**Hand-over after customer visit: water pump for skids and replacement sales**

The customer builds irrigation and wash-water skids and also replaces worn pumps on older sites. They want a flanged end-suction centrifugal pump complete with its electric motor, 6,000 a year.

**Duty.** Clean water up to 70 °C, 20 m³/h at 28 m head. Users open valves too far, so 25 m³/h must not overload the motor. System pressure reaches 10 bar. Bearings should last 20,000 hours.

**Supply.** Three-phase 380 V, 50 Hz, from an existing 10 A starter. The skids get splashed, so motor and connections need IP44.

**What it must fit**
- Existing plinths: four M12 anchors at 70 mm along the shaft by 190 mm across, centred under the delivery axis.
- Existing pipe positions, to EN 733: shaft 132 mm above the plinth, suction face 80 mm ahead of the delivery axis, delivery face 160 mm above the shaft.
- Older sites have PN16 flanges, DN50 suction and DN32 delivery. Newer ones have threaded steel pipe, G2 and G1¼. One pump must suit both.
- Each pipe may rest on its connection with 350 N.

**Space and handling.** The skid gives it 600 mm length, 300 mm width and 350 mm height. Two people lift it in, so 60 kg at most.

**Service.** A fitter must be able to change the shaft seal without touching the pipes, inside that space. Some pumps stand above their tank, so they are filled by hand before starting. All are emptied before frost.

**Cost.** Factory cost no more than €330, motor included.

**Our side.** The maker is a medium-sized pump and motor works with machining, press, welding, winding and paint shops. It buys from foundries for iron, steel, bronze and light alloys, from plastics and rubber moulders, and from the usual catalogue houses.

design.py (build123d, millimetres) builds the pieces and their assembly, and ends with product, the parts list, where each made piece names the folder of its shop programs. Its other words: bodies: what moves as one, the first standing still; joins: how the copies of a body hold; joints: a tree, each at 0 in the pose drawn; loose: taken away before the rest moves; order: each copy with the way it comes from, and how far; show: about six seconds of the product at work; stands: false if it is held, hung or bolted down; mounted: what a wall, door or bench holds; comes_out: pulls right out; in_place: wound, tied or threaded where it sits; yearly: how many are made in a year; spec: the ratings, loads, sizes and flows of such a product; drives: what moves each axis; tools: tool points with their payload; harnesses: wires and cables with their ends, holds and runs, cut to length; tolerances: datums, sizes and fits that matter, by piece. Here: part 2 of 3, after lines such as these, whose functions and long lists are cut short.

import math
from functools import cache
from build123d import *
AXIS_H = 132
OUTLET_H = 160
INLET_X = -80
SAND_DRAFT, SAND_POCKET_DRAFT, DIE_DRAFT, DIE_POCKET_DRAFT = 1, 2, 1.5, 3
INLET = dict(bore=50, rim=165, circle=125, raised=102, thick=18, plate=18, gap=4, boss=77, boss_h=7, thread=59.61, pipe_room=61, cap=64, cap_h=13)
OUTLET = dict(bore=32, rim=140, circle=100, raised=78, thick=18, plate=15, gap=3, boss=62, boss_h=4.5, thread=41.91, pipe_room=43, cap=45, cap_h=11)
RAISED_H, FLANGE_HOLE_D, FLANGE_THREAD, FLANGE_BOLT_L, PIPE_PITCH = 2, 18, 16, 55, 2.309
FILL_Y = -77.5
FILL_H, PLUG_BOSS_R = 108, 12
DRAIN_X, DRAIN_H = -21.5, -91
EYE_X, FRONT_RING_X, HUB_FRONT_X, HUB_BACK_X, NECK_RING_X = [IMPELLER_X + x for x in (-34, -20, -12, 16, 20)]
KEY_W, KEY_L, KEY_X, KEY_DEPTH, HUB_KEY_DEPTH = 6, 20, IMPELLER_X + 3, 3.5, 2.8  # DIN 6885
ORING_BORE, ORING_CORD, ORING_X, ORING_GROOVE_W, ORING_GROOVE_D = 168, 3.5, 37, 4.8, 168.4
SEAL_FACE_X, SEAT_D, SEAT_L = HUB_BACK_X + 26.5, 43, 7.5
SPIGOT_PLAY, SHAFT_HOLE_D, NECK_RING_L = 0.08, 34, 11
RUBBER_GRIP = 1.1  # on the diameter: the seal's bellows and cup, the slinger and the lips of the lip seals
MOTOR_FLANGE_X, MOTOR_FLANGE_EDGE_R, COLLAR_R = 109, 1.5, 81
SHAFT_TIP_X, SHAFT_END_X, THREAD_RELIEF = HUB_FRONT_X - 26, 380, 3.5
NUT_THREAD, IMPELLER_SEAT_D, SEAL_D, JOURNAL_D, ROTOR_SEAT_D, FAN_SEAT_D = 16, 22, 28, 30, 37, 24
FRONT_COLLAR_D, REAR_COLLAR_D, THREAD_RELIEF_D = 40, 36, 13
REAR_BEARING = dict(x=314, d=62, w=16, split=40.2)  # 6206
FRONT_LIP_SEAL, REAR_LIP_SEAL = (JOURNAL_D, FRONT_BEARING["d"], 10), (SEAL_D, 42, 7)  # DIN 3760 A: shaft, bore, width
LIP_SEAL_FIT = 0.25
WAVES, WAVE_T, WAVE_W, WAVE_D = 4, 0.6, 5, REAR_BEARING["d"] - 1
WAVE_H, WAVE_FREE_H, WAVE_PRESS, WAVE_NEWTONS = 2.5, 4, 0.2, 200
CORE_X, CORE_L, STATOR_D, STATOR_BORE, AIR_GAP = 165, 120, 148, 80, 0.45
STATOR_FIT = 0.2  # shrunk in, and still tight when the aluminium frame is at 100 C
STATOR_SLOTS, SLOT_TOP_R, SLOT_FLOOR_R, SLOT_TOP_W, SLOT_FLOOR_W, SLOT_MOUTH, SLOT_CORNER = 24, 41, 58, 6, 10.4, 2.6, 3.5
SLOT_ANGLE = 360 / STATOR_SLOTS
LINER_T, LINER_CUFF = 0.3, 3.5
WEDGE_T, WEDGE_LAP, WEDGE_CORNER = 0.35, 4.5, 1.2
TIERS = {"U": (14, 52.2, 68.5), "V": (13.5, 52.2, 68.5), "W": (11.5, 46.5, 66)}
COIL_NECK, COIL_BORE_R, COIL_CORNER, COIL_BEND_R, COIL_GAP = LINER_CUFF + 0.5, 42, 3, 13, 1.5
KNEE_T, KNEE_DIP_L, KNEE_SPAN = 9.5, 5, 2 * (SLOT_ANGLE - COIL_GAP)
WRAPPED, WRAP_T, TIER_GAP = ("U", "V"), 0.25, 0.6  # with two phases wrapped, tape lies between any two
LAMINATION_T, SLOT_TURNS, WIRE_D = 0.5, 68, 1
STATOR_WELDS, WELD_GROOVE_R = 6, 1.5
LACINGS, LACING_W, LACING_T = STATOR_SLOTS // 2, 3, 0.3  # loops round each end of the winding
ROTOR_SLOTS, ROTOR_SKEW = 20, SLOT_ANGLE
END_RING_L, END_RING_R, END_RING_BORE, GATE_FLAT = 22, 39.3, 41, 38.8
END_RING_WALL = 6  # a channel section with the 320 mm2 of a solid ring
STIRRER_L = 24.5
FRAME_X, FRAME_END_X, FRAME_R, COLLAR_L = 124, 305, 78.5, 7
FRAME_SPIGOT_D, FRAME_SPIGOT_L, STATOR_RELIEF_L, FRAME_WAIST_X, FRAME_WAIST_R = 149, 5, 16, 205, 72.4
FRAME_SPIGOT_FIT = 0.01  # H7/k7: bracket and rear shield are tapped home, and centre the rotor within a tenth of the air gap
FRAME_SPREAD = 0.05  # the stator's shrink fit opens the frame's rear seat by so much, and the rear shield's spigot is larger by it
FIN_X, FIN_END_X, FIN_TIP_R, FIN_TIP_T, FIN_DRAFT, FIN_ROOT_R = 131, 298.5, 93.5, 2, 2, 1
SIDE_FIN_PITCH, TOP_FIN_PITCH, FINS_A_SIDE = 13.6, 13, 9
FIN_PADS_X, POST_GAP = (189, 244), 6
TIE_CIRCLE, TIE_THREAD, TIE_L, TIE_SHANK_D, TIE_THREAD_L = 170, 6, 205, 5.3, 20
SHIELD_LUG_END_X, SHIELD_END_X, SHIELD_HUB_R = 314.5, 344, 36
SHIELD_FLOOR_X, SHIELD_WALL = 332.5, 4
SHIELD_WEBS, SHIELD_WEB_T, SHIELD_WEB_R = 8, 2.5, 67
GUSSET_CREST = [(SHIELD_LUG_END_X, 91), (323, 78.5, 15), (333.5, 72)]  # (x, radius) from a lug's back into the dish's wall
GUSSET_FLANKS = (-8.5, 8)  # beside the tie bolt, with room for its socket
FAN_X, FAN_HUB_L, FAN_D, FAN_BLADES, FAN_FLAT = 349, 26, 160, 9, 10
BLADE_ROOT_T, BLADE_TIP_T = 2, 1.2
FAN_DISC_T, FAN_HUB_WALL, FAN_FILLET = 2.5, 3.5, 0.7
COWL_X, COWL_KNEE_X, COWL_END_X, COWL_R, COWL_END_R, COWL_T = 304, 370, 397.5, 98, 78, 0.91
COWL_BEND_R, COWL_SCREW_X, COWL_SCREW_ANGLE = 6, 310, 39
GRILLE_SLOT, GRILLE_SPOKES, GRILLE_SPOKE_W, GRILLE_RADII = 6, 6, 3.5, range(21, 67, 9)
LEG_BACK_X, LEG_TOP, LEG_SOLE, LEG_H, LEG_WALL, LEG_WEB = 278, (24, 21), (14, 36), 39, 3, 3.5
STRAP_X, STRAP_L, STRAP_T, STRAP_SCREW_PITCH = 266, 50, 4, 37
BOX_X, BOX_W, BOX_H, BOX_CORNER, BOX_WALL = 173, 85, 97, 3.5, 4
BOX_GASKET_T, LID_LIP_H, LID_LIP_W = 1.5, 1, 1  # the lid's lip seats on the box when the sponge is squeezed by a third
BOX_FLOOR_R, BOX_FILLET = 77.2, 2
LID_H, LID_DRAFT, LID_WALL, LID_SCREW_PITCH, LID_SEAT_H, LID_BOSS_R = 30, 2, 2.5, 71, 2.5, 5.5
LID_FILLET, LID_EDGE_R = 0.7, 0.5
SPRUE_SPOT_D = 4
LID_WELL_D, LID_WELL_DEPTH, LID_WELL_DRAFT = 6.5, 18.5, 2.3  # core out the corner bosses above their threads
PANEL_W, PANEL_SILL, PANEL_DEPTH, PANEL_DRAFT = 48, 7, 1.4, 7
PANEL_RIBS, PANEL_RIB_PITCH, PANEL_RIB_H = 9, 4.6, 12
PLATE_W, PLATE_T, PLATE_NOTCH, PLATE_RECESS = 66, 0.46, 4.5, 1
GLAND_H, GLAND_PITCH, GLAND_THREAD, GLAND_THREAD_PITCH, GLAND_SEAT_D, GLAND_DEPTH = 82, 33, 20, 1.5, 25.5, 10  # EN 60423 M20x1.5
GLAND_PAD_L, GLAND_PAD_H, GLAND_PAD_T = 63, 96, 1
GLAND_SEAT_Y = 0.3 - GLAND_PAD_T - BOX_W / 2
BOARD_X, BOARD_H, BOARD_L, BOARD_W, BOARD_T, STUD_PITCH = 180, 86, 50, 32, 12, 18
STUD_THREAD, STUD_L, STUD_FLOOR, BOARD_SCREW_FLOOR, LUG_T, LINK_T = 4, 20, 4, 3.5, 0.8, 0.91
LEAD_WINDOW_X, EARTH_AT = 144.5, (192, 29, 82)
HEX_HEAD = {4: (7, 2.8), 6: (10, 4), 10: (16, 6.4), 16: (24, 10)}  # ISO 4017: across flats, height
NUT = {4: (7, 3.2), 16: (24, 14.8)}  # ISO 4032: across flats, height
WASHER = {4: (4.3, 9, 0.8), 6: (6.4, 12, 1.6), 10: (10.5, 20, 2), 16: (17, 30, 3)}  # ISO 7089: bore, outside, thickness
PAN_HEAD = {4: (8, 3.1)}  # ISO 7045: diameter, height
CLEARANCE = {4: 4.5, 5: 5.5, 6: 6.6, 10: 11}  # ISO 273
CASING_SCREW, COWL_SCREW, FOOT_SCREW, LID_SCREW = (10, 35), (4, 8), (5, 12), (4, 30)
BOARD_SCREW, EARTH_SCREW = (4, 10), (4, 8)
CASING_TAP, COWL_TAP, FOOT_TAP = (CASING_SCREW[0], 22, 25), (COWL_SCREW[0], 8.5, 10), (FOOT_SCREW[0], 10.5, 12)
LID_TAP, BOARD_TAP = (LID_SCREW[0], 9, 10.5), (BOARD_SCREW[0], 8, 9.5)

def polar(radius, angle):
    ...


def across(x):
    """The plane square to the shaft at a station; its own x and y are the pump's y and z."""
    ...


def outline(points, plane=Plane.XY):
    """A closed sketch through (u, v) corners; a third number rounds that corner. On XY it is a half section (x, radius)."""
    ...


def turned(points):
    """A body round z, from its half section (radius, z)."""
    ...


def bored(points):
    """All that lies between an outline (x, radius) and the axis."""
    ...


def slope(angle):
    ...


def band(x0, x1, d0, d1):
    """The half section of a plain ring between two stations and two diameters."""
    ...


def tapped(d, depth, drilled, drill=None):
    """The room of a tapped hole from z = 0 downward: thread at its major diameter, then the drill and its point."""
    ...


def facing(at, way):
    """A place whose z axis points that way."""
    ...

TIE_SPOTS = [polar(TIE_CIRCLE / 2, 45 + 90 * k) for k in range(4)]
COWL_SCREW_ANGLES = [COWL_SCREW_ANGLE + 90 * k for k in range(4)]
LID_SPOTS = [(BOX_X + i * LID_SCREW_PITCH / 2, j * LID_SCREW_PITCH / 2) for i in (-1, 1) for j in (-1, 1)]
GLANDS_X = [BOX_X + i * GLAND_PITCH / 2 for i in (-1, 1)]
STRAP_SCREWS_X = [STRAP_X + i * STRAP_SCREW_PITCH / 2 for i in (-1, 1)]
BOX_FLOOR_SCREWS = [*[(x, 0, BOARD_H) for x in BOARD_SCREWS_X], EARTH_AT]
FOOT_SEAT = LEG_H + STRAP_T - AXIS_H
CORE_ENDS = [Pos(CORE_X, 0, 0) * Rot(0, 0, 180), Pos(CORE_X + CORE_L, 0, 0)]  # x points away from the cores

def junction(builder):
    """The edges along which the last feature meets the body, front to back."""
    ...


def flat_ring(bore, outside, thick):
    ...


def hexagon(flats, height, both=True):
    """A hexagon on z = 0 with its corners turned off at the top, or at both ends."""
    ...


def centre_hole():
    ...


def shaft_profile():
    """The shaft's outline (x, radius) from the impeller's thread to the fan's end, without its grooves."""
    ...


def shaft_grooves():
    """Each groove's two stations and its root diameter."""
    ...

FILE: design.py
def make_shaft():
    """One piece from the impeller's thread to the fan's flat"""
    with BuildPart() as shaft:
        revolve(outline([(SHAFT_TIP_X, 0), *shaft_profile(), (SHAFT_END_X, 0)]), Axis.X)
        for x0, x1, root in shaft_grooves().values():
            revolve(band(x0, x1, root, FRONT_COLLAR_D), Axis.X, mode=Mode.SUBTRACT)
        with Locations(facing((SHAFT_TIP_X, 0, 0), (-1, 0, 0)), facing((SHAFT_END_X, 0, 0), (1, 0, 0))):
            add(centre_hole(), mode=Mode.SUBTRACT)
        with BuildSketch(Plane.XY.offset(IMPELLER_SEAT_D / 2 - KEY_DEPTH)):
            with Locations((KEY_X, 0)):
                SlotOverall(KEY_L, KEY_W)
        extrude(amount=KEY_W, mode=Mode.SUBTRACT)
        with Locations((FAN_X, 0, FAN_FLAT)):
            Box(SHAFT_END_X - FAN_X, FAN_SEAT_D, 3, align=(Align.MIN, Align.CENTER, Align.MIN), mode=Mode.SUBTRACT)
    return shaft.part


@cache
def rotor_bars():
    """What fills the closed, pear-shaped slots, skewed by one stator slot"""
    slot = outline([(24, -1.2, 1.1), (38.6, -3.5, 2.9), (38.6, 3.5, 2.9), (24, 1.2, 1.1)], across(CORE_X))
    bar = Solid.extrude_linear_with_rotation(slot.face(), (CORE_X, 0, 0), (CORE_L, 0, 0), ROTOR_SKEW)
    return [bar.rotate(Axis.X, 360 / ROTOR_SLOTS * k) for k in range(ROTOR_SLOTS)]


def make_rotor_core(stock=0):
    """A stack of laminations, drawn as one block"""
    with BuildPart() as core:
        revolve(band(CORE_X, CORE_X + CORE_L, ROTOR_SEAT_D, STATOR_BORE - 2 * (AIR_GAP - stock)), Axis.X)
        add(rotor_bars(), mode=Mode.SUBTRACT)
    return core.part


def end_ring():
    """Shorts the bars; the pockets between its stirring blades take the balancing weights. The core's face is x = 0"""
    bore, lean = END_RING_BORE / 2, END_RING_L * slope(DIE_DRAFT)
    inner, outer = bore + lean + END_RING_WALL, END_RING_R - lean - END_RING_WALL
    with BuildPart() as ring:
        revolve(outline([(0, bore), (0, END_RING_R), (END_RING_L, END_RING_R - lean, 1), (END_RING_L, outer, 1), (END_RING_WALL, outer - lean, 1.5),
                         (END_RING_WALL, inner + lean, 1.5), (END_RING_L, inner, 1), (END_RING_L, bore + lean, 1)]), Axis.X)
        for side in (-1, 1):  # flats where the gate is trimmed, in pairs for balance
            flat = [(0, GATE_FLAT), (END_RING_L, GATE_FLAT - 0.3), (END_RING_L, END_RING_R + 1), (0, END_RING_R + 1)]
            extrude(outline([(x, side * z) for x, z in flat], Plane.XZ), 10, both=True, mode=Mode.SUBTRACT)
        with BuildSketch(across(END_RING_WALL - 1)):
            with PolarLocations((bore + END_RING_R) / 2, ROTOR_SLOTS // 2):
                RectangleRounded(END_RING_R - bore - 4.5, 3.5, 0.9)
        extrude(amount=STIRRER_L - END_RING_WALL + 1, taper=2)
        fillet(junction(ring), 0.8)
    return ring.part


def make_cage():
    """Bars and end rings, cast into the core"""
    with BuildPart() as cage:
        add(rotor_bars())
        with Locations(*CORE_ENDS):
            add(end_ring())
    return cage.part


def slot_flank(r, inset):
    """Half a stator slot's width at a radius, less an inset."""
    return (SLOT_TOP_W + (SLOT_FLOOR_W - SLOT_TOP_W) * (r - SLOT_TOP_R) / (SLOT_FLOOR_R - SLOT_TOP_R)) / 2 - inset


def stator_slot(inset=0, top=SLOT_TOP_R):
    """One slot along +x of a sketch, less an inset at its flanks and floor"""
    floor = SLOT_FLOOR_R - inset
    a, b = slot_flank(top, inset), slot_flank(floor, inset)
    return outline([(top, -a), (floor, -b, SLOT_CORNER - inset), (floor, b, SLOT_CORNER - inset), (top, a)])


def wedge_room(inset=0):
    """The top of a lined slot as far as the wedge laps, less an inset at its back and flanks"""
    top, end = SLOT_TOP_R + inset, SLOT_TOP_R + WEDGE_LAP
    a, b = slot_flank(top, LINER_T + inset), slot_flank(end, LINER_T + inset)
    return outline([(top, -a, WEDGE_CORNER - inset), (end, -b), (end, b), (top, a, WEDGE_CORNER - inset)])


def make_stator_core():
    """A welded stack of laminations, drawn as one block"""
    with BuildPart() as core:
        with BuildSketch(across(CORE_X)):
            Circle((STATOR_D + STATOR_FIT) / 2)
            Circle(STATOR_BORE / 2, mode=Mode.SUBTRACT)
            with PolarLocations(0, STATOR_SLOTS):
                add(stator_slot(), mode=Mode.SUBTRACT)
            with PolarLocations(STATOR_BORE / 2, STATOR_SLOTS):
                Rectangle(4, SLOT_MOUTH, mode=Mode.SUBTRACT)
            with PolarLocations(STATOR_D / 2, STATOR_WELDS, 180 / STATOR_SLOTS):  # the stack's seams lie sunk, behind teeth
                Circle(WELD_GROOVE_R, mode=Mode.SUBTRACT)
        extrude(amount=CORE_L)
    return core.part


def make_slot_liner():
    with BuildPart() as liner:
        with BuildSketch(across(CORE_X - LINER_CUFF)):
            add(stator_slot())
            add(stator_slot(LINER_T), mode=Mode.SUBTRACT)
        extrude(amount=CORE_L + 2 * LINER_CUFF)
    return liner.part


def make_slot_wedge():
    """A channel of film that shuts the slot's mouth; its legs lap the liner from inside"""
    with BuildPart() as wedge:
        with BuildSketch(across(CORE_X - LINER_CUFF)):
            add(wedge_room())
            add(wedge_room(WEDGE_T), mode=Mode.SUBTRACT)
        extrude(amount=CORE_L + 2 * LINER_CUFF)
    return wedge.part


def tier_ends(phase):
    """Where a phase's tier begins and ends; here and below, the core's face is x = 0."""
    before = list(TIERS)[:list(TIERS).index(phase)]
    start = COIL_NECK + sum(TIERS[other][0] + TIER_GAP for other in before)
    return start, start + TIERS[phase][0]


@cache
def coil_head(phase, grown=0):
    """One end of a coil group: two knees leave their slots, pass under the tiers before their own, turn outward and join round the bore"""
    (start, end), (_, inner, outer), under = tier_ends(phase), TIERS[phase], COIL_BORE_R + KNEE_T
    first, dip_end, wider = start == COIL_NECK, COIL_NECK + KNEE_DIP_L, math.degrees(grown / COIL_BORE_R)
    gap, free = COIL_GAP - wider, COIL_GAP + KNEE_SPAN + wider
    dip = [] if first else [(COIL_NECK, SLOT_FLOOR_R), (dip_end, under, COIL_CORNER), (start, under, COIL_CORNER)]
    heel = [(start - 1, SLOT_FLOOR_R + 3), (dip_end + 0.5, inner, COIL_CORNER)] if first else [(start - 1, under + 4.5), (start + 2, inner, COIL_CORNER)]
    with BuildSketch() as section:
        add(outline([(COIL_NECK, COIL_BORE_R), *dip, (start, outer, COIL_CORNER), (end, outer, COIL_CORNER), (end, COIL_BORE_R, COIL_BEND_R)]))
        if grown:
            offset(amount=grown)
    with BuildSketch() as room:  # for the knees of the other phases
        add(outline([(0, 1), (0, outer), (start - 1, outer), *heel, (end - 2.2, inner, COIL_CORNER), (end + 1, inner + 3.2), (end + 1, 1)]))
        if grown:
            offset(amount=-grown)
    with BuildPart() as head:
        revolve(section.sketch.rotate(Axis.X, gap), Axis.X, 180 - 2 * gap)
        revolve(room.sketch.rotate(Axis.X, free), Axis.X, 180 - 2 * free, mode=Mode.SUBTRACT)
        # Shoulders, where the wires bend from the knees into the tier
        with BuildSketch(across(0)) as bend:
            Circle(outer + 0.5)
            Polygon((0, 0), *[polar(2 * outer, angle) for angle in (COIL_GAP - 0.5, 90, 180.5 - COIL_GAP)], align=None, mode=Mode.INTERSECT)
            fillet([v for v in bend.vertices() if v.Y > 1], COIL_BEND_R)
            if grown:
                offset(amount=grown)
        extrude(amount=end + 1, mode=Mode.INTERSECT)
    return head.part


def phase_axis(phase):
    """The angle from +y of the tooth between a phase's two coil groups; in the order U, V, W the field turns clockwise seen from the fan."""
    return SLOT_ANGLE / 2 - 120 * list(TIERS).index(phase)


def phase_slots(phase):
    """The numbers of its slots: two belts of four, opposite each other."""
    first = round(phase_axis(phase) / SLOT_ANGLE - 1.5)
    return [(first + belt + k) % STATOR_SLOTS for belt in (0, STATOR_SLOTS // 2) for k in range(4)]


def crossover(phase):
    """The sleeved wire that runs on from one coil group to the other"""
    (start, end), (_, inner, _) = tier_ends(phase), TIERS[phase]
    with BuildPart() as wire:
        with Locations(((start + end) / 2, inner + COIL_CORNER)):
            Cylinder(1.5 * WIRE_D, 3 * COIL_CORNER)
    return wire.part


def head_places(phase):
    """Both ends of both coil groups."""
    return [Rot(phase_axis(phase) + group, 0, 0) * face for group in (0, 180) for face in CORE_ENDS]


def phase_winding(phase):
    """272 turns for two poles, in two groups of two concentric coils: the room that they fill"""
    with BuildSketch() as coil_side:
        add([stator_slot(LINER_T, SLOT_TOP_R + WEDGE_LAP), wedge_room(WEDGE_T)])
    with BuildPart() as winding:
        with BuildSketch(across(CORE_X - COIL_NECK)):
            for slot in phase_slots(phase):
                add(coil_side.sketch, rotation=SLOT_ANGLE * slot)
        extrude(amount=CORE_L + 2 * COIL_NECK)
        with Locations(*head_places(phase)):
            add(coil_head(phase))
        with Locations(head_places(phase)[0]):
            add(crossover(phase))
    return winding.part


def make_winding_u():
    return phase_winding("U")


def make_winding_v():
    return phase_winding("V")


def make_winding_w():
    return phase_winding("W")


def phase_wrap(phase):
    """Insulating tape, half-lapped round one end of a coil group from the liners' cuffs over both knees and the tier"""
    with BuildPart() as wrap:
        add(coil_head(phase, WRAP_T))
        add(coil_head(phase), mode=Mode.SUBTRACT)
        with BuildSketch(across(0)):
            with PolarLocations(0, STATOR_SLOTS // 2, SLOT_ANGLE / 2, 180):
                add(stator_slot())
        extrude(amount=COIL_NECK, mode=Mode.SUBTRACT)
        add([crossover(phase).rotate(Axis.X, side) for side in (0, 180)], mode=Mode.SUBTRACT)
    return wrap.part


def make_phase_wrap_u():
    return phase_wrap("U")


def make_phase_wrap_v():
    return phase_wrap("V")


def make_lacing():
    """One loop of tape round all three tiers; it passes over a tooth"""
    span, end = math.degrees(LACING_W / SLOT_FLOOR_R), tier_ends("W")[1] - WRAP_T
    pack = outline([(COIL_NECK, COIL_BORE_R), (COIL_NECK, TIERS["U"][2], COIL_CORNER), (tier_ends("V")[1], TIERS["V"][2], COIL_CORNER),
                    (end, TIERS["W"][2], COIL_CORNER), (end, COIL_BORE_R, COIL_BEND_R)])
    with BuildSketch() as loop:
        offset(pack, WRAP_T + LACING_T)
        offset(pack, WRAP_T, mode=Mode.SUBTRACT)
    with BuildPart() as lacing:
        revolve(loop.sketch.rotate(Axis.X, -span / 2), Axis.X, span)
    return lacing.part


def fin_ends(offset):
    """Root and tip of the fin that stands so far beside the axis."""
    return math.sqrt(FRAME_R ** 2 - offset ** 2), math.sqrt(FIN_TIP_R ** 2 - offset ** 2)


def finned_section(banks):
    """The barrel's section with banks of parallel, tapered fins, each given by its angle from +y and its pitch."""
    with BuildSketch() as section:
        Circle(FRAME_R)
        for angle, pitch in banks:
            for offset in [(k - FINS_A_SIDE // 2) * pitch for k in range(FINS_A_SIDE)]:
                root, tip = fin_ends(offset)
                half = FIN_TIP_T / 2 + (tip - root + 3) * slope(FIN_DRAFT)
                add(outline([(root - 3, offset - half), (tip, offset - FIN_TIP_T / 2, 0.8), (tip, offset + FIN_TIP_T / 2, 0.8), (root - 3, offset + half)]), rotation=angle)
        fillet([v for v in section.vertices() if abs(math.hypot(v.X, v.Y) - FRAME_R) < 0.01], FIN_ROOT_R)
    return section.sketch


def box_opening(height, wall, boss_r):
    """The inside of the terminal box or its lid, with a screw boss in each corner."""
    inner, corner = BOX_W - 2 * wall, BOX_W - LID_SCREW_PITCH + 2 * boss_r
    with BuildSketch(Plane.XY.offset(height)) as room:
        Rectangle(inner, inner)
        with GridLocations(BOX_W, BOX_W, 2, 2):
            RectangleRounded(corner, corner, boss_r, mode=Mode.SUBTRACT)
    return room.sketch


def box_room():
    """The inside of the terminal box down to the barrel, round the bosses for the board and the earth screw"""
    deep = 32
    lean = deep * slope(FIN_DRAFT)
    with BuildPart() as room:
        loft([box_opening(z, BOX_WALL + more, 4.5 + more).moved(Pos(BOX_X, 0)) for z, more in ((BOX_H, 0), (BOX_H - deep, lean))], ruled=True)
        revolve(band(FRAME_X, FRAME_END_X, 0, 2 * BOX_FLOOR_R), Axis.X, mode=Mode.SUBTRACT)
        walls = [face for face in room.faces() if abs(face.normal_at().Z) < 0.5 and face.area > BOX_W * deep / 4]
        fillet([edge for wall in walls for edge in wall.edges() if abs((edge % 0.5).Z) > 0.9], BOX_FILLET)
        for mouth in BOX_FLOOR_SCREWS:
            with BuildSketch(Plane(mouth)):
                Circle(4.5)
            extrude(amount=-14, taper=-DIE_POCKET_DRAFT, mode=Mode.SUBTRACT)
        fillet(room.faces().filter_by(GeomType.CYLINDER).sort_by(SortBy.AREA)[-1].edges(), FIN_ROOT_R)
    return room.part


def lead_window():
    """Lets the winding's leads up into the terminal box"""
    with BuildPart() as window:
        with BuildSketch(Plane((LEAD_WINDOW_X, 0, FRAME_R + 1))):
            RectangleRounded(18, 48, 5)
        extrude(amount=-15, taper=DIE_POCKET_DRAFT)
    return window.part


def frame_collar(face, end):
    """The collar at one face of the frame, and the barrel just under its skin as far as a station."""
    way, under = math.copysign(1, end - face), FRAME_R - 0.1
    return bored([(face, COLLAR_R), (face + way * COLLAR_L, COLLAR_R, 2), (face + way * (COLLAR_L + 3), under, 2), (end, under)])


def gland_pad():
    """The raised field on the box's side that carries both glands."""
    with BuildPart() as pad:
        with BuildSketch(Plane((BOX_X, -BOX_W / 2 - GLAND_PAD_T, GLAND_PAD_H))):
            RectangleRounded(GLAND_PAD_L, BOX_WALL, 1.5 * GLAND_PAD_T, align=(Align.CENTER, Align.MIN))
        extrude(amount=-34, taper=-1)
        fillet(pad.faces().sort_by(Axis.Z)[-1].edges(), 0.8)
    return pad.part


def frame_outside():
    """The frame as the die's outer parts form it."""
    box_back, post_y = BOX_X + BOX_W / 2, FINS_A_SIDE // 2 * TOP_FIN_PITCH
    banks = [(0, SIDE_FIN_PITCH), (180, SIDE_FIN_PITCH), (270, TOP_FIN_PITCH), (90, TOP_FIN_PITCH)]
    with BuildPart() as top_fins:
        extrude(across(box_back - 2) * finned_section(banks), FRAME_END_X - box_back)
        with Locations(*[(box_back + POST_GAP, side * FIN_TIP_R, 0) for side in (-1, 1)]):
            Box(2 * POST_GAP, 2 * (FIN_TIP_R - post_y) + TOP_FIN_PITCH, 3 * FIN_TIP_R, align=(Align.MAX, Align.CENTER, Align.CENTER), mode=Mode.SUBTRACT)
    with BuildPart() as box:
        add(frame_collar(FRAME_X, box_back + 3 * POST_GAP))
        with BuildSketch(Plane((BOX_X, 0, BOX_H))):
            RectangleRounded(BOX_W, BOX_W, BOX_CORNER)
        extrude(amount=-34, taper=-1)
        fillet(junction(box), FIN_ROOT_R)
        add(gland_pad())
        # A post at the head of each outer top fin
        with BuildSketch(Plane((box_back + POST_GAP, 0, fin_ends(post_y)[1] + 0.3))):
            with GridLocations(0, 2 * post_y - TOP_FIN_PITCH + 1.5, 1, 2):
                RectangleRounded(4, TOP_FIN_PITCH + 1.5, 0.8)
        extrude(amount=-22, taper=-FIN_DRAFT)
        fillet(junction(box), FIN_ROOT_R)
    with BuildPart() as frame:
        # Fins: level at the sides, upright below and behind the terminal box, with sloping, rounded ends
        extrude(across(FRAME_X) * finned_section(banks[:3]), FRAME_END_X - FRAME_X)
        add(top_fins.part)
        revolve(outline([(FIN_X - 1, 0), (FIN_X - 1, FRAME_R - 1), (FIN_X + 1, FIN_TIP_R + 0.5, 2.5), (FIN_END_X, FIN_TIP_R + 0.5, 4), (FIN_END_X + 1, FRAME_R - 1), (FIN_END_X + 1, 0)]),
                Axis.X, mode=Mode.INTERSECT)
        add(frame_collar(FRAME_END_X, FRAME_END_X - 2 * COLLAR_L))
        # Two oval pads on each middle fin
        with BuildSketch(Plane.XZ.offset(FIN_TIP_R + 0.3)):
            with Locations(*[(x, 0) for x in FIN_PADS_X]):
                SlotOverall(15.5, 6)
        mirror(extrude(amount=-18, taper=-FIN_DRAFT), Plane.XZ)
        # Terminal box
        add(box.part)
        add(box_room(), mode=Mode.SUBTRACT)
        with BuildSketch(Plane.XY.offset(BOX_H)):
            with Locations(*LID_SPOTS):
                Circle(LID_WELL_D / 2)
        extrude(amount=-LID_WELL_DEPTH, taper=LID_WELL_DRAFT, mode=Mode.SUBTRACT)
        # Seat and two bosses for the foot
        extrude(outline([(STRAP_X + side * (STRAP_L / 2 + 0.5 + drop / 6), FOOT_SEAT - drop) for side, drop in ((-1, 0), (1, 0), (1, 6), (-1, 6))], Plane.XZ), TOP_FIN_PITCH / 2, both=True, mode=Mode.SUBTRACT)
        with BuildSketch(Plane.XY.offset(FOOT_SEAT)):
            with Locations(*[(x, 0) for x in STRAP_SCREWS_X]):
                Circle(5)
        extrude(amount=14, taper=-FIN_DRAFT)
    return frame.part


def frame_seats():
    """The bores (x, radius) from each end, all H7 and in line within 0.02: in front a spigot seat, behind a spigot seat and the stator's seat"""
    seat, spigot, step = STATOR_D / 2, FRAME_SPIGOT_D / 2, FRAME_SPIGOT_L + 1
    return ([(FRAME_X, spigot + 0.5), (FRAME_X + 0.5, spigot), (FRAME_X + step, spigot)],
            [(FRAME_END_X, spigot + 0.5), (FRAME_END_X - 0.5, spigot), (CORE_X + CORE_L + 3, spigot), (CORE_X + CORE_L, seat), (CORE_X + STATOR_RELIEF_L, seat)])


def frame_cast_bore(x):
    """The radius that the die's two cores leave; they taper to a waist, and the front one leaves the stator's shoulder."""
    return FRAME_WAIST_R + abs(x - FRAME_WAIST_X) * slope(1)


def make_frame():
    front, rear = frame_seats()
    shoulder = [(x, frame_cast_bore(x)) for x in (front[-1][0], CORE_X)]
    relief = [(x, FRAME_SPIGOT_D / 2) for x in (CORE_X, CORE_X + STATOR_RELIEF_L)]  # the boring bar runs out in it
    with BuildPart() as frame:
        add(frame_outside())
        revolve(outline([(FRAME_X, 0), *front, *shoulder, *relief, *reversed(rear), (FRAME_END_X, 0)]), Axis.X, mode=Mode.SUBTRACT)
        add(lead_window(), mode=Mode.SUBTRACT)
        with Locations(*[facing((x, GLAND_SEAT_Y - 1, GLAND_H), (0, -1, 0)) for x in GLANDS_X]):
            CounterBoreHole(GLAND_THREAD / 2, GLAND_SEAT_D / 2, 1, GLAND_DEPTH + 1)
        with Locations(*[(x, y, BOX_H - LID_WELL_DEPTH) for x, y in LID_SPOTS]):
            add(tapped(*LID_TAP), mode=Mode.SUBTRACT)
        with Locations(*BOX_FLOOR_SCREWS):
            add(tapped(*BOARD_TAP), mode=Mode.SUBTRACT)
        with Locations(*[facing((x, 0, FOOT_SEAT), (0, 0, -1)) for x in STRAP_SCREWS_X]):
            add(tapped(*FOOT_TAP), mode=Mode.SUBTRACT)
    return frame.part


def frame_spigot(face, way, spread=0):
    """The outline (x, radius) of a spigot that enters the frame, from its nose to the joint face."""
    r, nose = (FRAME_SPIGOT_D + FRAME_SPIGOT_FIT + spread) / 2, face + way * FRAME_SPIGOT_L
    return [(nose, r - 0.5), (nose - way, r), (face, r)]


def shield_seats():
    """The bores (x, radius): from inside the 6206 bearing's (H7), from outside the lip seal's (H8)"""
    seat, seat_r, lip_r, hole = REAR_BEARING["x"], REAR_BEARING["d"] / 2 + 0.005, REAR_LIP_SEAL[1] / 2, SHAFT_HOLE_D / 2
    floor, lip_floor = seat + REAR_BEARING["w"] + WAVE_H, SHIELD_END_X - REAR_LIP_SEAL[2]
    return ([(seat - 2, seat_r + 0.5), (seat - 1, seat_r), (floor, seat_r), (floor, hole), (lip_floor, hole)],
            [(SHIELD_END_X, lip_r + 0.4), (SHIELD_END_X - 1, lip_r), (lip_floor, lip_r)])


def shield_dish():
    """The cast outlines (x, radius): inside from the hub's end to the spigot's nose, outside from the joint face to the seal's boss."""
    (hub_end, _), *_ = shield_seats()[0]
    back = SHIELD_FLOOR_X + SHIELD_WALL
    return ([(hub_end, SHIELD_HUB_R - 1, 1), (SHIELD_FLOOR_X, SHIELD_HUB_R, 2), (SHIELD_FLOOR_X, 70.1, 3), (FRAME_END_X - FRAME_SPIGOT_L, 71.3)],
            [(FRAME_END_X, COLLAR_R), (FRAME_END_X + 4, COLLAR_R - 0.2, 1), (FRAME_END_X + 4, 74.8, 1.5), (back, 74, 6), (back, 25.5, 1.5), (SHIELD_END_X, 25, 1)])


def shield_room(bore):
    """The room in the hub, given from its mouth, and in the dish"""
    return bored([*reversed(bore), *shield_dish()[0]])


def shield_web():
    """Stiffens the dish from outside, between hub and rim"""
    root, crest = SHIELD_FLOOR_X + SHIELD_WALL - 1, SHIELD_END_X - 2
    half, hub_r = SHIELD_WEB_T / 2, REAR_LIP_SEAL[1] / 2 + 2
    foot = half + (crest - root) * slope(DIE_POCKET_DRAFT)
    with BuildPart() as web:
        extrude(outline([(root, hub_r), (crest, hub_r), (root + 4, SHIELD_WEB_R - 4, 4), (root, SHIELD_WEB_R)]), SHIELD_WEB_T, both=True)
        extrude(outline([(root, -foot), (crest, -half), (crest, half), (root, foot)], Plane.XZ), SHIELD_WEB_R, both=True, mode=Mode.INTERSECT)
    return web.part


def socket_room():
    """The channel between the two gussets of a lug on +y"""
    (left, right), end = GUSSET_FLANKS, GUSSET_CREST[-1][0]
    lean = (end - SHIELD_LUG_END_X) * slope(DIE_POCKET_DRAFT)
    with BuildPart() as room:
        extrude(outline([(end, left - lean), (SHIELD_LUG_END_X, left, 1.5), (SHIELD_LUG_END_X, right, 1.5), (end, right + lean)], Plane.XZ), COWL_R, dir=(0, 1, 0))
    return room.part


def shield_lugs(stock=0):
    """Four lugs for the tie bolts, whose turned tips carry the cowl. The bolts pull outside the joint face, so two gussets tie each lug into the dish."""
    with BuildPart() as lugs:
        with BuildSketch(across(FRAME_END_X - stock)):
            with PolarLocations(0, 4, 45):
                add(outline([(68, -14), (COWL_R + 2, -16), (COWL_R + 2, 3), (90, 13.5, 4), (68, 14.5)]))
        extrude(amount=SHIELD_END_X - FRAME_END_X + stock, taper=DIE_DRAFT)
        tip = COWL_R - COWL_T
        revolve(outline([(FRAME_END_X - 1, 72), (FRAME_END_X - 1, tip + 1.6 * stock), (SHIELD_LUG_END_X, tip + stock), *GUSSET_CREST]), Axis.X, mode=Mode.INTERSECT)
        add([socket_room().rotate(Axis.X, 45 + 90 * k) for k in range(4)], mode=Mode.SUBTRACT)
    return lugs.part


def shield_outside(spigot, bore, stock=0):
    """The solid dish between two outlines (x, radius), with webs and lugs blended into it."""
    with BuildPart() as body:
        add(bored([*spigot, *shield_dish()[1], *bore]))
        with Locations(*[Rot(360 / SHIELD_WEBS * (k + 0.5), 0, 0) for k in range(SHIELD_WEBS)]):
            add(shield_web())
        fillet(junction(body), 0.8)
        add(shield_lugs(stock))
        fillet([edge for edge in junction(body) if edge.center().X > FRAME_END_X - stock + 0.1], 1)
    return body.part


def make_rear_shield():
    """Carries the floating bearing, and the cowl on four lugs."""
    bearing, seal = shield_seats()
    with BuildPart() as shield:
        add(shield_outside(frame_spigot(FRAME_END_X, -1, FRAME_SPREAD), seal))
        add(shield_room(bearing), mode=Mode.SUBTRACT)
        with BuildSketch(across(FRAME_END_X)):
            with Locations(*TIE_SPOTS):
                Circle(CLEARANCE[TIE_THREAD] / 2)
        extrude(amount=SHIELD_LUG_END_X - FRAME_END_X, mode=Mode.SUBTRACT)
        with Locations(*cowl_screw_places(COWL_R - COWL_T)):
            add(tapped(*COWL_TAP), mode=Mode.SUBTRACT)
    return shield.part


def make_tie_bolt():
    """A long M6 bolt whose thread is rolled up from the plain shank; its head bears on z = 0."""
    r, crest, plain = TIE_SHANK_D / 2, TIE_THREAD / 2, TIE_THREAD_L - TIE_L
    with BuildPart() as bolt:
        add(hexagon(*HEX_HEAD[TIE_THREAD], False))
        revolve(outline([(0, 0), (r, 0), (r, plain), (crest, plain), (crest, -TIE_L), (0, -TIE_L)], Plane.XZ), Axis.Z)
    return bolt.part


def cowl_screw_places(radius):
    return [facing((COWL_SCREW_X, *polar(radius, angle)), (0, *polar(1, angle))) for angle in COWL_SCREW_ANGLES]


def fan_bore(stock=0):
    """A press fit on the shaft's end and its flat"""
    with BuildSketch() as bore:
        Circle(FAN_SEAT_D / 2 - 0.04 - stock)
        with Locations((0, FAN_FLAT - stock)):
            Rectangle(FAN_SEAT_D, 3, align=(Align.CENTER, Align.MIN), mode=Mode.SUBTRACT)
    return bore.sketch


def make_fan():
    """Radial blades on a disc; the hub's wall follows the shaft's flat, which drives it"""
    rim, root, hub_end = FAN_D / 2, FAN_SEAT_D / 2 + 0.5, FAN_X + FAN_HUB_L
    with BuildPart() as blade:
        extrude(outline([(FAN_X + 1, root), (hub_end - 11, root), (hub_end + 11, 42, 5), (hub_end + 11, rim - 10, 4), (hub_end - 1, rim - 0.6, 4), (FAN_X + 1, rim)]), 2, both=True)
        flank = [(FAN_X, BLADE_ROOT_T / 2), (hub_end + 12, BLADE_TIP_T / 2)]
        extrude(outline([*flank, *[(x, -z) for x, z in reversed(flank)]], Plane.XZ), FAN_D, both=True, mode=Mode.INTERSECT)
    with BuildPart() as fan:
        revolve(outline([(FAN_X, 0), (FAN_X, rim + 1.5), (FAN_X + FAN_DISC_T, rim + 1.4), (FAN_X + FAN_DISC_T, 0)]), Axis.X)
        extrude(across(FAN_X + 1) * fan_bore(-FAN_HUB_WALL), FAN_HUB_L - 1, taper=1)
        fillet(junction(fan), 2 * FAN_FILLET)
        add([blade.part.rotate(Axis.X, 360 / FAN_BLADES * k) for k in range(FAN_BLADES)])
        fillet(junction(fan), FAN_FILLET)
        extrude(across(FAN_X) * fan_bore(), FAN_HUB_L, mode=Mode.SUBTRACT)
    return fan.part


def cowl_skins():
    """The outlines (x, radius) outside and inside, from the rim to the middle of the grille."""
    half_bend = math.atan2(COWL_R - COWL_END_R, COWL_END_X - COWL_KNEE_X) / 2
    knee, end, inner = COWL_T * math.tan(half_bend), COWL_T * math.tan(math.pi / 4 - half_bend), COWL_BEND_R - COWL_T
    return ([(COWL_X, COWL_R), (COWL_KNEE_X, COWL_R, COWL_BEND_R), (COWL_END_X, COWL_END_R, COWL_BEND_R), (COWL_END_X, 0)],
            [(COWL_X, COWL_R - COWL_T), (COWL_KNEE_X - knee, COWL_R - COWL_T, inner), (COWL_END_X - COWL_T, COWL_END_R - end, inner), (COWL_END_X - COWL_T, 0)])


def grille():
    """Rings of curved slots between spokes"""
    with BuildSketch() as slots:
        for radius in GRILLE_RADII:
            span = 360 / GRILLE_SPOKES - math.degrees((GRILLE_SLOT + GRILLE_SPOKE_W) / radius)
            with BuildLine(mode=Mode.PRIVATE):
                arc = CenterArc((0, 0), radius, -span / 2, span)
            with PolarLocations(0, GRILLE_SPOKES):
                SlotArc(arc, GRILLE_SLOT)
    return slots.sketch


def make_cowl():
    outside, inside = cowl_skins()
    with BuildPart() as cowl:
        revolve(outline([*outside, *reversed(inside)]), Axis.X)
        extrude(across(COWL_END_X) * grille(), COWL_T, dir=(-1, 0, 0), mode=Mode.SUBTRACT)
        with Locations(*cowl_screw_places(COWL_R)):
            Hole(CLEARANCE[COWL_TAP[0]] / 2, 3)
    return cowl.part

def leg_pockets():
    """Two pockets that open toward the pump, with a web between them."""
    (top_l, top_w), sole_w = LEG_TOP, LEG_SOLE[1]
    corners = [(LEG_WEB / 2, LEG_WALL), (sole_w / 2 - LEG_WALL - 0.5, LEG_WALL), (top_w / 2 - LEG_WALL + 0.5, LEG_H - 1.5), (LEG_WEB / 2, LEG_H - 1.5)]
    with BuildPart() as pockets:
        extrude(outline([(y, z, 1.5) for y, z in corners], across(-LEG_WALL)), -top_l, taper=-2)
        fillet(pockets.faces().sort_by(Axis.X)[-1].edges(), 1)
        mirror(about=Plane.XZ)
    return pockets.part


def make_motor_foot():
    """It stands on z = 0, with the top of its back at x = 0."""
    with BuildPart() as foot:
        for z, size in ((0, LEG_SOLE), (LEG_H, LEG_TOP)):
            with BuildSketch(Plane(((z - LEG_H) * slope(1), 0, z))):
                Rectangle(*size, align=(Align.MAX, Align.CENTER))
        loft()
        with BuildSketch(Plane((STRAP_X - LEG_BACK_X, 0, LEG_H))):
            RectangleRounded(STRAP_L, LEG_TOP[1], 3)
        extrude(amount=STRAP_T, taper=DIE_DRAFT)
        fillet([e for e in foot.edges().filter_by(Axis.Y) if abs(e.center().Z - LEG_H) < 0.01 and abs(e.center().X) < 0.01], 1.2)
        add(leg_pockets(), mode=Mode.SUBTRACT)
        with BuildSketch(Plane((-LEG_TOP[0] / 2, 0, LEG_H + STRAP_T))):  # cores the strap out over the web
            RectangleRounded(LEG_TOP[0] - 1, 3 * LEG_WEB, 3)
        extrude(amount=-STRAP_T / 2, taper=30, mode=Mode.SUBTRACT)
        fillet(foot.edges(Select.LAST).group_by(Axis.Z)[0], 1)
        with BuildSketch(Plane((STRAP_X - LEG_BACK_X, 0, LEG_H))):
            with GridLocations(STRAP_SCREW_PITCH, 0, 2, 1):
                Circle(CLEARANCE[FOOT_SCREW[0]] / 2)
        extrude(amount=STRAP_T, taper=-5, mode=Mode.SUBTRACT)
    return foot.part


# ---------------------------------------------------------------- Terminal box

def screw_well(radius, floor, top):
    """The room of a moulded M4 hole and the well for its head, both with draft."""
    with BuildPart() as well:
        revolve(outline([(0, 0), (2.2, 0), (2.3, floor), (radius, floor, 0.3), (radius + 0.3, top), (0, top)], Plane.XZ), Axis.Z)
    return well.part


def lid_panel(wall=0):
    """The recess in the lid's +x side, which deepens toward the top; with a wall, the bulge that it makes inside, which runs out into the sill."""
    half, side, sill = BOX_W / 2, PANEL_W / 2 + wall, 0 if wall else PANEL_SILL
    floor, rise = half - PANEL_SILL * slope(LID_DRAFT) - PANEL_DEPTH - wall + (PANEL_SILL - sill) * slope(PANEL_DRAFT), LID_H - sill
    flare = rise * slope(1)
    with BuildPart() as panel:
        extrude(outline([(half + 1, sill), (floor, sill), (floor - rise * slope(PANEL_DRAFT), LID_H), (half + 1, LID_H)], Plane.XZ), PANEL_W, both=True)
        extrude(outline([(-side, sill), (side, sill), (side + flare, LID_H), (-side - flare, LID_H)], Plane.YZ), BOX_W, both=True, mode=Mode.INTERSECT)
    return panel.part


def sprue_spot():
    """The drill point's dimple under the rating plate, where the sprue stood"""
    r, recess = SPRUE_SPOT_D / 2, LID_H - PLATE_RECESS
    return turned([(0, recess), (r, recess), (0, recess - 0.6 * r)])


def make_lid():
    """Corner posts with sunk screws, a ribbed panel in each side and a recess for the rating plate; the gasket's seat is z = 0."""
    lean, ceiling, rib_top = slope(LID_DRAFT), LID_H - PLATE_RECESS - LID_WALL, PANEL_SILL + PANEL_RIB_H
    sill = BOX_W / 2 - PANEL_SILL * lean
    run_out = sill - PANEL_DEPTH - PANEL_RIB_H * slope(PANEL_DRAFT)
    with BuildPart() as rib:
        extrude(outline([(run_out - 1, PANEL_SILL), (sill - 0.1, PANEL_SILL), (run_out + 0.3, rib_top), (run_out - 1, rib_top)], Plane.XZ), 2, both=True)
        extrude(outline([(-1, PANEL_SILL), (1, PANEL_SILL), (0.8, rib_top), (-0.8, rib_top)], Plane.YZ), BOX_W, both=True, mode=Mode.INTERSECT)
    with BuildPart() as panel:
        add(lid_panel())
        fillet([edge for edge in panel.edges() if edge.center().X < BOX_W / 2 and edge.center().Z < LID_H - 1], LID_FILLET)
        with GridLocations(0, PANEL_RIB_PITCH, 1, PANEL_RIBS):
            add(rib.part, mode=Mode.SUBTRACT)
    with BuildPart() as room:
        loft([box_opening(0, BOX_WALL, LID_BOSS_R), box_opening(ceiling, BOX_WALL + ceiling * lean / 2, LID_BOSS_R + 0.7)], ruled=True)
        with PolarLocations(0, 4):
            add(lid_panel(LID_WALL), mode=Mode.SUBTRACT)
        corners = [edge for edge in room.edges() if edge.bounding_box().size.Z > ceiling - 1 and not edge.is_interior]
        fillet([*corners, *room.faces().sort_by(Axis.Z)[-1].edges()], LID_FILLET)
    with BuildPart() as lid:
        with BuildSketch():
            RectangleRounded(BOX_W, BOX_W, BOX_CORNER)
        extrude(amount=LID_H, taper=LID_DRAFT)
        with PolarLocations(0, 4):
            add(panel.part, mode=Mode.SUBTRACT)
        fillet(lid.faces().sort_by(Axis.Z)[-1].edges(), LID_EDGE_R)
        add(room.part, mode=Mode.SUBTRACT)
        with BuildSketch():
            RectangleRounded(BOX_W, BOX_W, BOX_CORNER)
            RectangleRounded(BOX_W - 2 * LID_LIP_W, BOX_W - 2 * LID_LIP_W, BOX_CORNER, mode=Mode.SUBTRACT)
        extrude(amount=-LID_LIP_H)
        extrude(plate_outline(LID_H, 0.2), -PLATE_RECESS, mode=Mode.SUBTRACT)
        add(sprue_spot(), mode=Mode.SUBTRACT)
        with GridLocations(LID_SCREW_PITCH, LID_SCREW_PITCH, 2, 2):
            add(screw_well(4.3, LID_SEAT_H, LID_H), mode=Mode.SUBTRACT)
    return lid.part


def plate_outline(height, play):
    with BuildSketch(Plane.XY.offset(height)) as plate:
        Rectangle(PLATE_W + 2 * play, PLATE_W + 2 * play)
        with GridLocations(PLATE_W, PLATE_W, 2, 2):
            RectangleRounded(2 * (PLATE_NOTCH - play), 2 * (PLATE_NOTCH - play), PLATE_NOTCH - 0.5 - play, mode=Mode.SUBTRACT)
    return plate.sketch


def make_rating_plate():
    with BuildPart() as plate:
        extrude(plate_outline(0, 0), PLATE_T)
    return plate.part


def make_lid_gasket():
    """Self-adhesive closed-cell EPDM sponge at its free thickness. It is stuck into the lid, inside the lip; lid and box bear on the whole width of its sides"""
    outside = BOX_W - 2 * LID_LIP_W - 0.4
    with BuildPart() as gasket:
        with BuildSketch():
            RectangleRounded(outside, outside, BOX_CORNER)
            add(box_opening(0, BOX_WALL, LID_BOSS_R), mode=Mode.SUBTRACT)
            with GridLocations(LID_SCREW_PITCH, LID_SCREW_PITCH, 2, 2):
                Circle(CLEARANCE[LID_SCREW[0]] / 2, mode=Mode.SUBTRACT)
        extrude(amount=BOX_GASKET_T)
    return gasket.part


def make_terminal_board():
    """Six studs, whose heads lie in hexagon pockets underneath, and two sunk screws"""
    pocket = (HEX_HEAD[STUD_THREAD][0] + 0.4) / math.sqrt(3)
    with BuildPart() as hollows:
        with BuildSketch():
            with GridLocations(STUD_PITCH, STUD_PITCH + 2.5, 2, 2):
                Rectangle(6, 7)
            with GridLocations(2 * STUD_PITCH + 2.5, 0, 2, 1):
                Rectangle(7, 7)
            Rectangle(4.5, 7)
        extrude(amount=BOARD_T - 3, taper=1)
        fillet(hollows.edges().filter_by_position(Axis.Z, 1, BOARD_T), 1)
    with BuildPart() as board:
        with BuildSketch():
            RectangleRounded(BOARD_L, BOARD_W, (BOARD_W - STUD_PITCH) / 2)
        extrude(amount=BOARD_T, taper=1)
        with BuildSketch():
            with GridLocations(STUD_PITCH, STUD_PITCH, 3, 2):
                RegularPolygon(pocket, 6)
        extrude(amount=BOARD_T - STUD_FLOOR, taper=1, mode=Mode.SUBTRACT)
        add(hollows.part, mode=Mode.SUBTRACT)
        with GridLocations(STUD_PITCH, STUD_PITCH, 3, 2):
            Cone(2.3, 2.1, BOARD_T, align=(Align.CENTER, Align.CENTER, Align.MIN), mode=Mode.SUBTRACT)
        with GridLocations(STUD_PITCH, 0, 2, 1):
            add(screw_well(4.8, BOARD_SCREW_FLOOR, BOARD_T), mode=Mode.SUBTRACT)
    return board.part


def make_link():
    """Bridges two studs for the delta connection"""
    eye, width, _ = WASHER[STUD_THREAD]
    with BuildPart() as link:
        with BuildSketch():
            SlotCenterToCenter(STUD_PITCH, width, rotation=90)
            with GridLocations(0, STUD_PITCH, 1, 2):
                Circle(eye / 2, mode=Mode.SUBTRACT)
        extrude(amount=LINK_T)
    return link.part


# ---------------------------------------------------------------- Bought parts

def shank(d, length):
    lead = min(0.1 * d, 1.2)
    return turned([(0, 0), (d / 2, 0), (d / 2, lead - length), (d / 2 - lead, -length), (0, -length)])


def hex_bolt(d, length):
    with BuildPart() as bolt:
        add(hexagon(*HEX_HEAD[d], False))
        add(shank(d, length))
    return bolt.part


def hex_nut(d):
    with BuildPart() as nut:
        add(hexagon(*NUT[d]))
        Hole(d / 2)
    return nut.part


def pan_screw(d, length):
    head, high = PAN_HEAD[d]
    with BuildPart() as screw:
        revolve(outline([(0, 0), (head / 2, 0), (head / 2, 0.65 * high, 0.3 * high), (0.25 * head, high), (0, high)], Plane.XZ), Axis.Z)
        add(shank(d, length))
        for plane in (Plane.XZ, Plane.YZ):
            extrude(outline([(-0.55 * d, high), (-0.15 * d, 0.25 * high), (0.15 * d, 0.25 * high), (0.55 * d, high)], plane), 0.11 * d, both=True, mode=Mode.SUBTRACT)
    return screw.part


def make_foot_screw():
    """ISO 4762"""
    with BuildPart() as screw:
        revolve(outline([(0, 0), (4.25, 0), (4.25, 5, 0.5), (0, 5)], Plane.XZ), Axis.Z)
        add(shank(*FOOT_SCREW))
        with BuildSketch(Plane.XY.offset(5)):
            RegularPolygon(2, 6, major_radius=False)
        extrude(amount=-2.5, mode=Mode.SUBTRACT)
    return screw.part


def make_impeller_nut():
    """ISO 7040 M16, drawn in one with its locking ring"""
    high = NUT[NUT_THREAD][1]
    with BuildPart() as nut:
        add(hexagon(*NUT[NUT_THREAD]))
        revolve(outline([(0, high), (11.3, high), (9.6, 19.6), (0, 19.6)], Plane.XZ), Axis.Z)
        Hole(NUT_THREAD / 2)
    return nut.part


def make_key():
    with BuildPart() as key:
        with BuildSketch():
            SlotOverall(KEY_L, KEY_W)
        extrude(amount=KEY_W)
    return key.part


def circlip(clip):
    """An open ring with two eyes for the pliers."""
    groove, rim = clip["groove"] / 2, clip["rim"] / 2
    with BuildPart() as ring:
        with BuildSketch():
            Circle(max(groove, rim))
            Circle(min(groove, rim), mode=Mode.SUBTRACT)
            gap = 0.2 * groove if rim > groove else 0.4 * groove
            eyes = [(math.sqrt(rim ** 2 - (gap / 2 + 2) ** 2), side * (gap / 2 + 2)) for side in (-1, 1)]
            with Locations(*eyes):
                Circle(2.4)
                Circle(1, mode=Mode.SUBTRACT)
            Rectangle(groove + rim, gap, align=(Align.MIN, Align.CENTER), mode=Mode.SUBTRACT)
        extrude(amount=clip["t"])
    return ring.part


def make_wave_washer():
    """Its waves preload the floating bearing; their crests press into the shield."""
    inner, outer, steps = WAVE_D / 2 - WAVE_W, WAVE_D / 2, 2 * WAVES
    crest = WAVE_H + WAVE_PRESS - WAVE_T
    with BuildPart() as washer:
        for k in range(steps):
            low, high = (0, crest) if k % 2 else (crest, 0)
            cuts = [outline([(inner, z), (outer, z), (outer, z + WAVE_T), (inner, z + WAVE_T)], Plane.XZ).rotate(Axis.Z, 360 / steps * (k + share))
                    for share, z in ((0, low), (0.15, low), (0.5, (low + high) / 2), (0.85, high), (1, high))]
            loft(cuts, ruled=True)
    return washer.part


def bearing_inner(bearing):
    r, mid = bearing["split"] / 2, bearing["w"] / 2
    return turned([(JOURNAL_D / 2, 0), (r, 0), (r, mid - 3), (r - 1.5, mid, 4), (r, mid + 3), (r, 2 * mid), (JOURNAL_D / 2, 2 * mid)])


def bearing_outer(bearing):
    """The outer ring, its seals and the balls in the inner ring's track, drawn as one"""
    r, rim, mid = bearing["split"] / 2 + 0.02, bearing["d"] / 2, bearing["w"] / 2
    return turned([(rim, 0, 1), (r, 0), (r, mid - 3), (r - 1.5, mid, 4), (r, mid + 3), (r, 2 * mid), (rim, 2 * mid, 1)])


def lip_seal(shaft_d, bore_d, width):
    """DIN 3760 A; its back is z = 0."""
    shaft, lip, case = shaft_d / 2, (shaft_d - RUBBER_GRIP) / 2, (bore_d + LIP_SEAL_FIT) / 2
    return turned([(shaft + 1, 0), (case, 0), (case, width), (case - 1.5, width), (case - 1.5, 1.5), (shaft + 2.2, 1.5), (shaft + 2.2, width - 1), (shaft + 0.8, width - 1),
                   (lip, width - 2), (lip, width - 2.5)])


def make_o_ring():
    with BuildPart() as ring:
        Torus((ORING_BORE + ORING_CORD) / 2, ORING_CORD / 2)
    return ring.part


def make_seal_cup():
    r, free = SEAT_D / 2, (SEAT_D + RUBBER_GRIP) / 2
    return turned([(r - 2.5, 1.5), (free, 1.5), (free, SEAT_L, 0.8), (17, SEAT_L), (17, SEAT_L - 1.5), (r - 2.5, SEAT_L - 1.5)])


def make_seal_seat():
    return flat_ring(SEAL_D + 1.5, SEAT_D - 5, SEAT_L - 1.5)


def make_seal_face():
    """The carbon ring; the parts of the seal's head count z from the impeller's hub."""
    r, top = SEAL_D / 2 + 1, SEAL_FACE_X - HUB_BACK_X
    return turned([(r, top - 6), (r + 4.5, top - 6), (r + 4.5, top - 1.5), (r + 3, top - 1.5), (r + 3, top), (r, top)])


def make_seal_bellows():
    r, free, top = SEAL_D / 2, (SEAL_D - RUBBER_GRIP) / 2, SEAL_FACE_X - HUB_BACK_X
    return turned([(free, 0), (r + 7.5, 0), (r + 7.5, 3), (r + 3.5, 3), (r + 3.5, 9), (r + 4.2, 13), (r + 3.5, top - 11.5), (r + 3.5, top - 8), (r + 7.5, top - 8), (r + 7.5, top - 2.5), (r + 5.5, top - 2.5),
                   (r + 5.5, top - 6), (r + 1, top - 6), (r + 1, top - 10), (r + 2.5, 13), (free, 9)])


def make_seal_collar():
    """A pressed angle ring that seats the spring on the bellows."""
    r = SEAL_D / 2 + 3.5
    return turned([(r, 0), (r + 5.5, 0), (r + 5.5, 0.6), (r + 0.6, 0.6), (r + 0.6, 3.5), (r, 3.5)])


def make_seal_spring():
    """A coil of 2.5 wire, 32 long when free; its ends are ground flat and lie on the collars."""
    wire, turns, length = 2.5, 3, SEAL_FACE_X - HUB_BACK_X - 12.2
    with BuildPart() as spring:
        with BuildLine():
            coil = Helix(length / turns, length, SEAL_D / 2 + 6.5)
        with BuildSketch(Plane(coil @ 0, z_dir=coil % 0)):
            Circle(wire / 2)
        sweep(is_frenet=True)
        Box(2 * SEAT_D, 2 * SEAT_D, length, align=(Align.CENTER, Align.CENTER, Align.MIN), mode=Mode.INTERSECT)
    return spring.part


def make_gland():
    """M20x1.5: body, domed cap nut and the rubber insert, which is still shut, drawn as one"""
    with BuildPart() as gland:
        add(hexagon(24, 5))
        with Locations((0, 0, 7)):
            add(hexagon(24, 10))
        Cylinder(12.6, 40, mode=Mode.INTERSECT)
        revolve(outline([(0, -8), (GLAND_THREAD / 2, -8), (GLAND_THREAD / 2, 1), (11.8, 1), (11.8, 21, 5), (7.5, 25, 1), (0, 25)], Plane.XZ), Axis.Z)
        revolve(outline([(0, 25), (6.2, 25), (6.2, 23.5), (3.5, 23), (3.5, 18), (0, 18)], Plane.XZ), Axis.Z, mode=Mode.SUBTRACT)
        revolve(outline([(0, -8), (7, -8), (7, 17), (0, 17)], Plane.XZ), Axis.Z, mode=Mode.SUBTRACT)
    return gland.part


# ---------------------------------------------------------------- Places

ON_AXIS = Pos(0, 0, AXIS_H)
FLIP = Rot(180, 0, 0)
INLET_FACE = facing((INLET_X, 0, AXIS_H), (-1, 0, 0))
OUTLET_FACE = Pos(0, 0, AXIS_H + OUTLET_H)
FILL_SEAT = Pos(0, FILL_Y, AXIS_H + FILL_H)
DRAIN_SEAT = facing((DRAIN_X, 0, AXIS_H + DRAIN_H), (-1, 0, 0))
LID_Z = AXIS_H + BOX_H + LID_LIP_H
BOARD_SEAT_Z, BOARD_TOP_Z = AXIS_H + BOARD_H + BOARD_SCREW_FLOOR, AXIS_H + BOARD_H + BOARD_T
STUD_NUT_Z = BOARD_TOP_Z + WASHER[STUD_THREAD][2]
LUG_Z = STUD_NUT_Z + NUT[STUD_THREAD][1]
LINK_Z = LUG_Z + LUG_T + NUT[STUD_THREAD][1]
STUD_SPRING_Z = LINK_Z + LINK_T + WASHER[STUD_THREAD][2]
EARTH_WASHER_TOP = ON_AXIS * Pos(EARTH_AT) * Pos(0, 0, WASHER[EARTH_SCREW[0]][2])


def aft(x, y=0, z=0):
    """A place at a station, its z axis toward the fan."""
    return facing((x, y, AXIS_H + z), (1, 0, 0))


def on_counterflange(face, flange, above=0):
    return face * Pos(0, 0, flange["plate"] - RAISED_H + above)


def bolt_places(height):
    """The eight flange bolts' axes; height gives the distance from the casing's face for either flange."""
    return [face * Pos(*polar(flange["circle"] / 2, 45 + 90 * k), height(flange)) * Rot(0, 0, 15 + 90 * k)
            for face, flange in ((INLET_FACE, INLET), (OUTLET_FACE, OUTLET)) for k in range(4)]


def copies(name, count):
    return [f"{name}-{k + 1}" for k in range(count)]
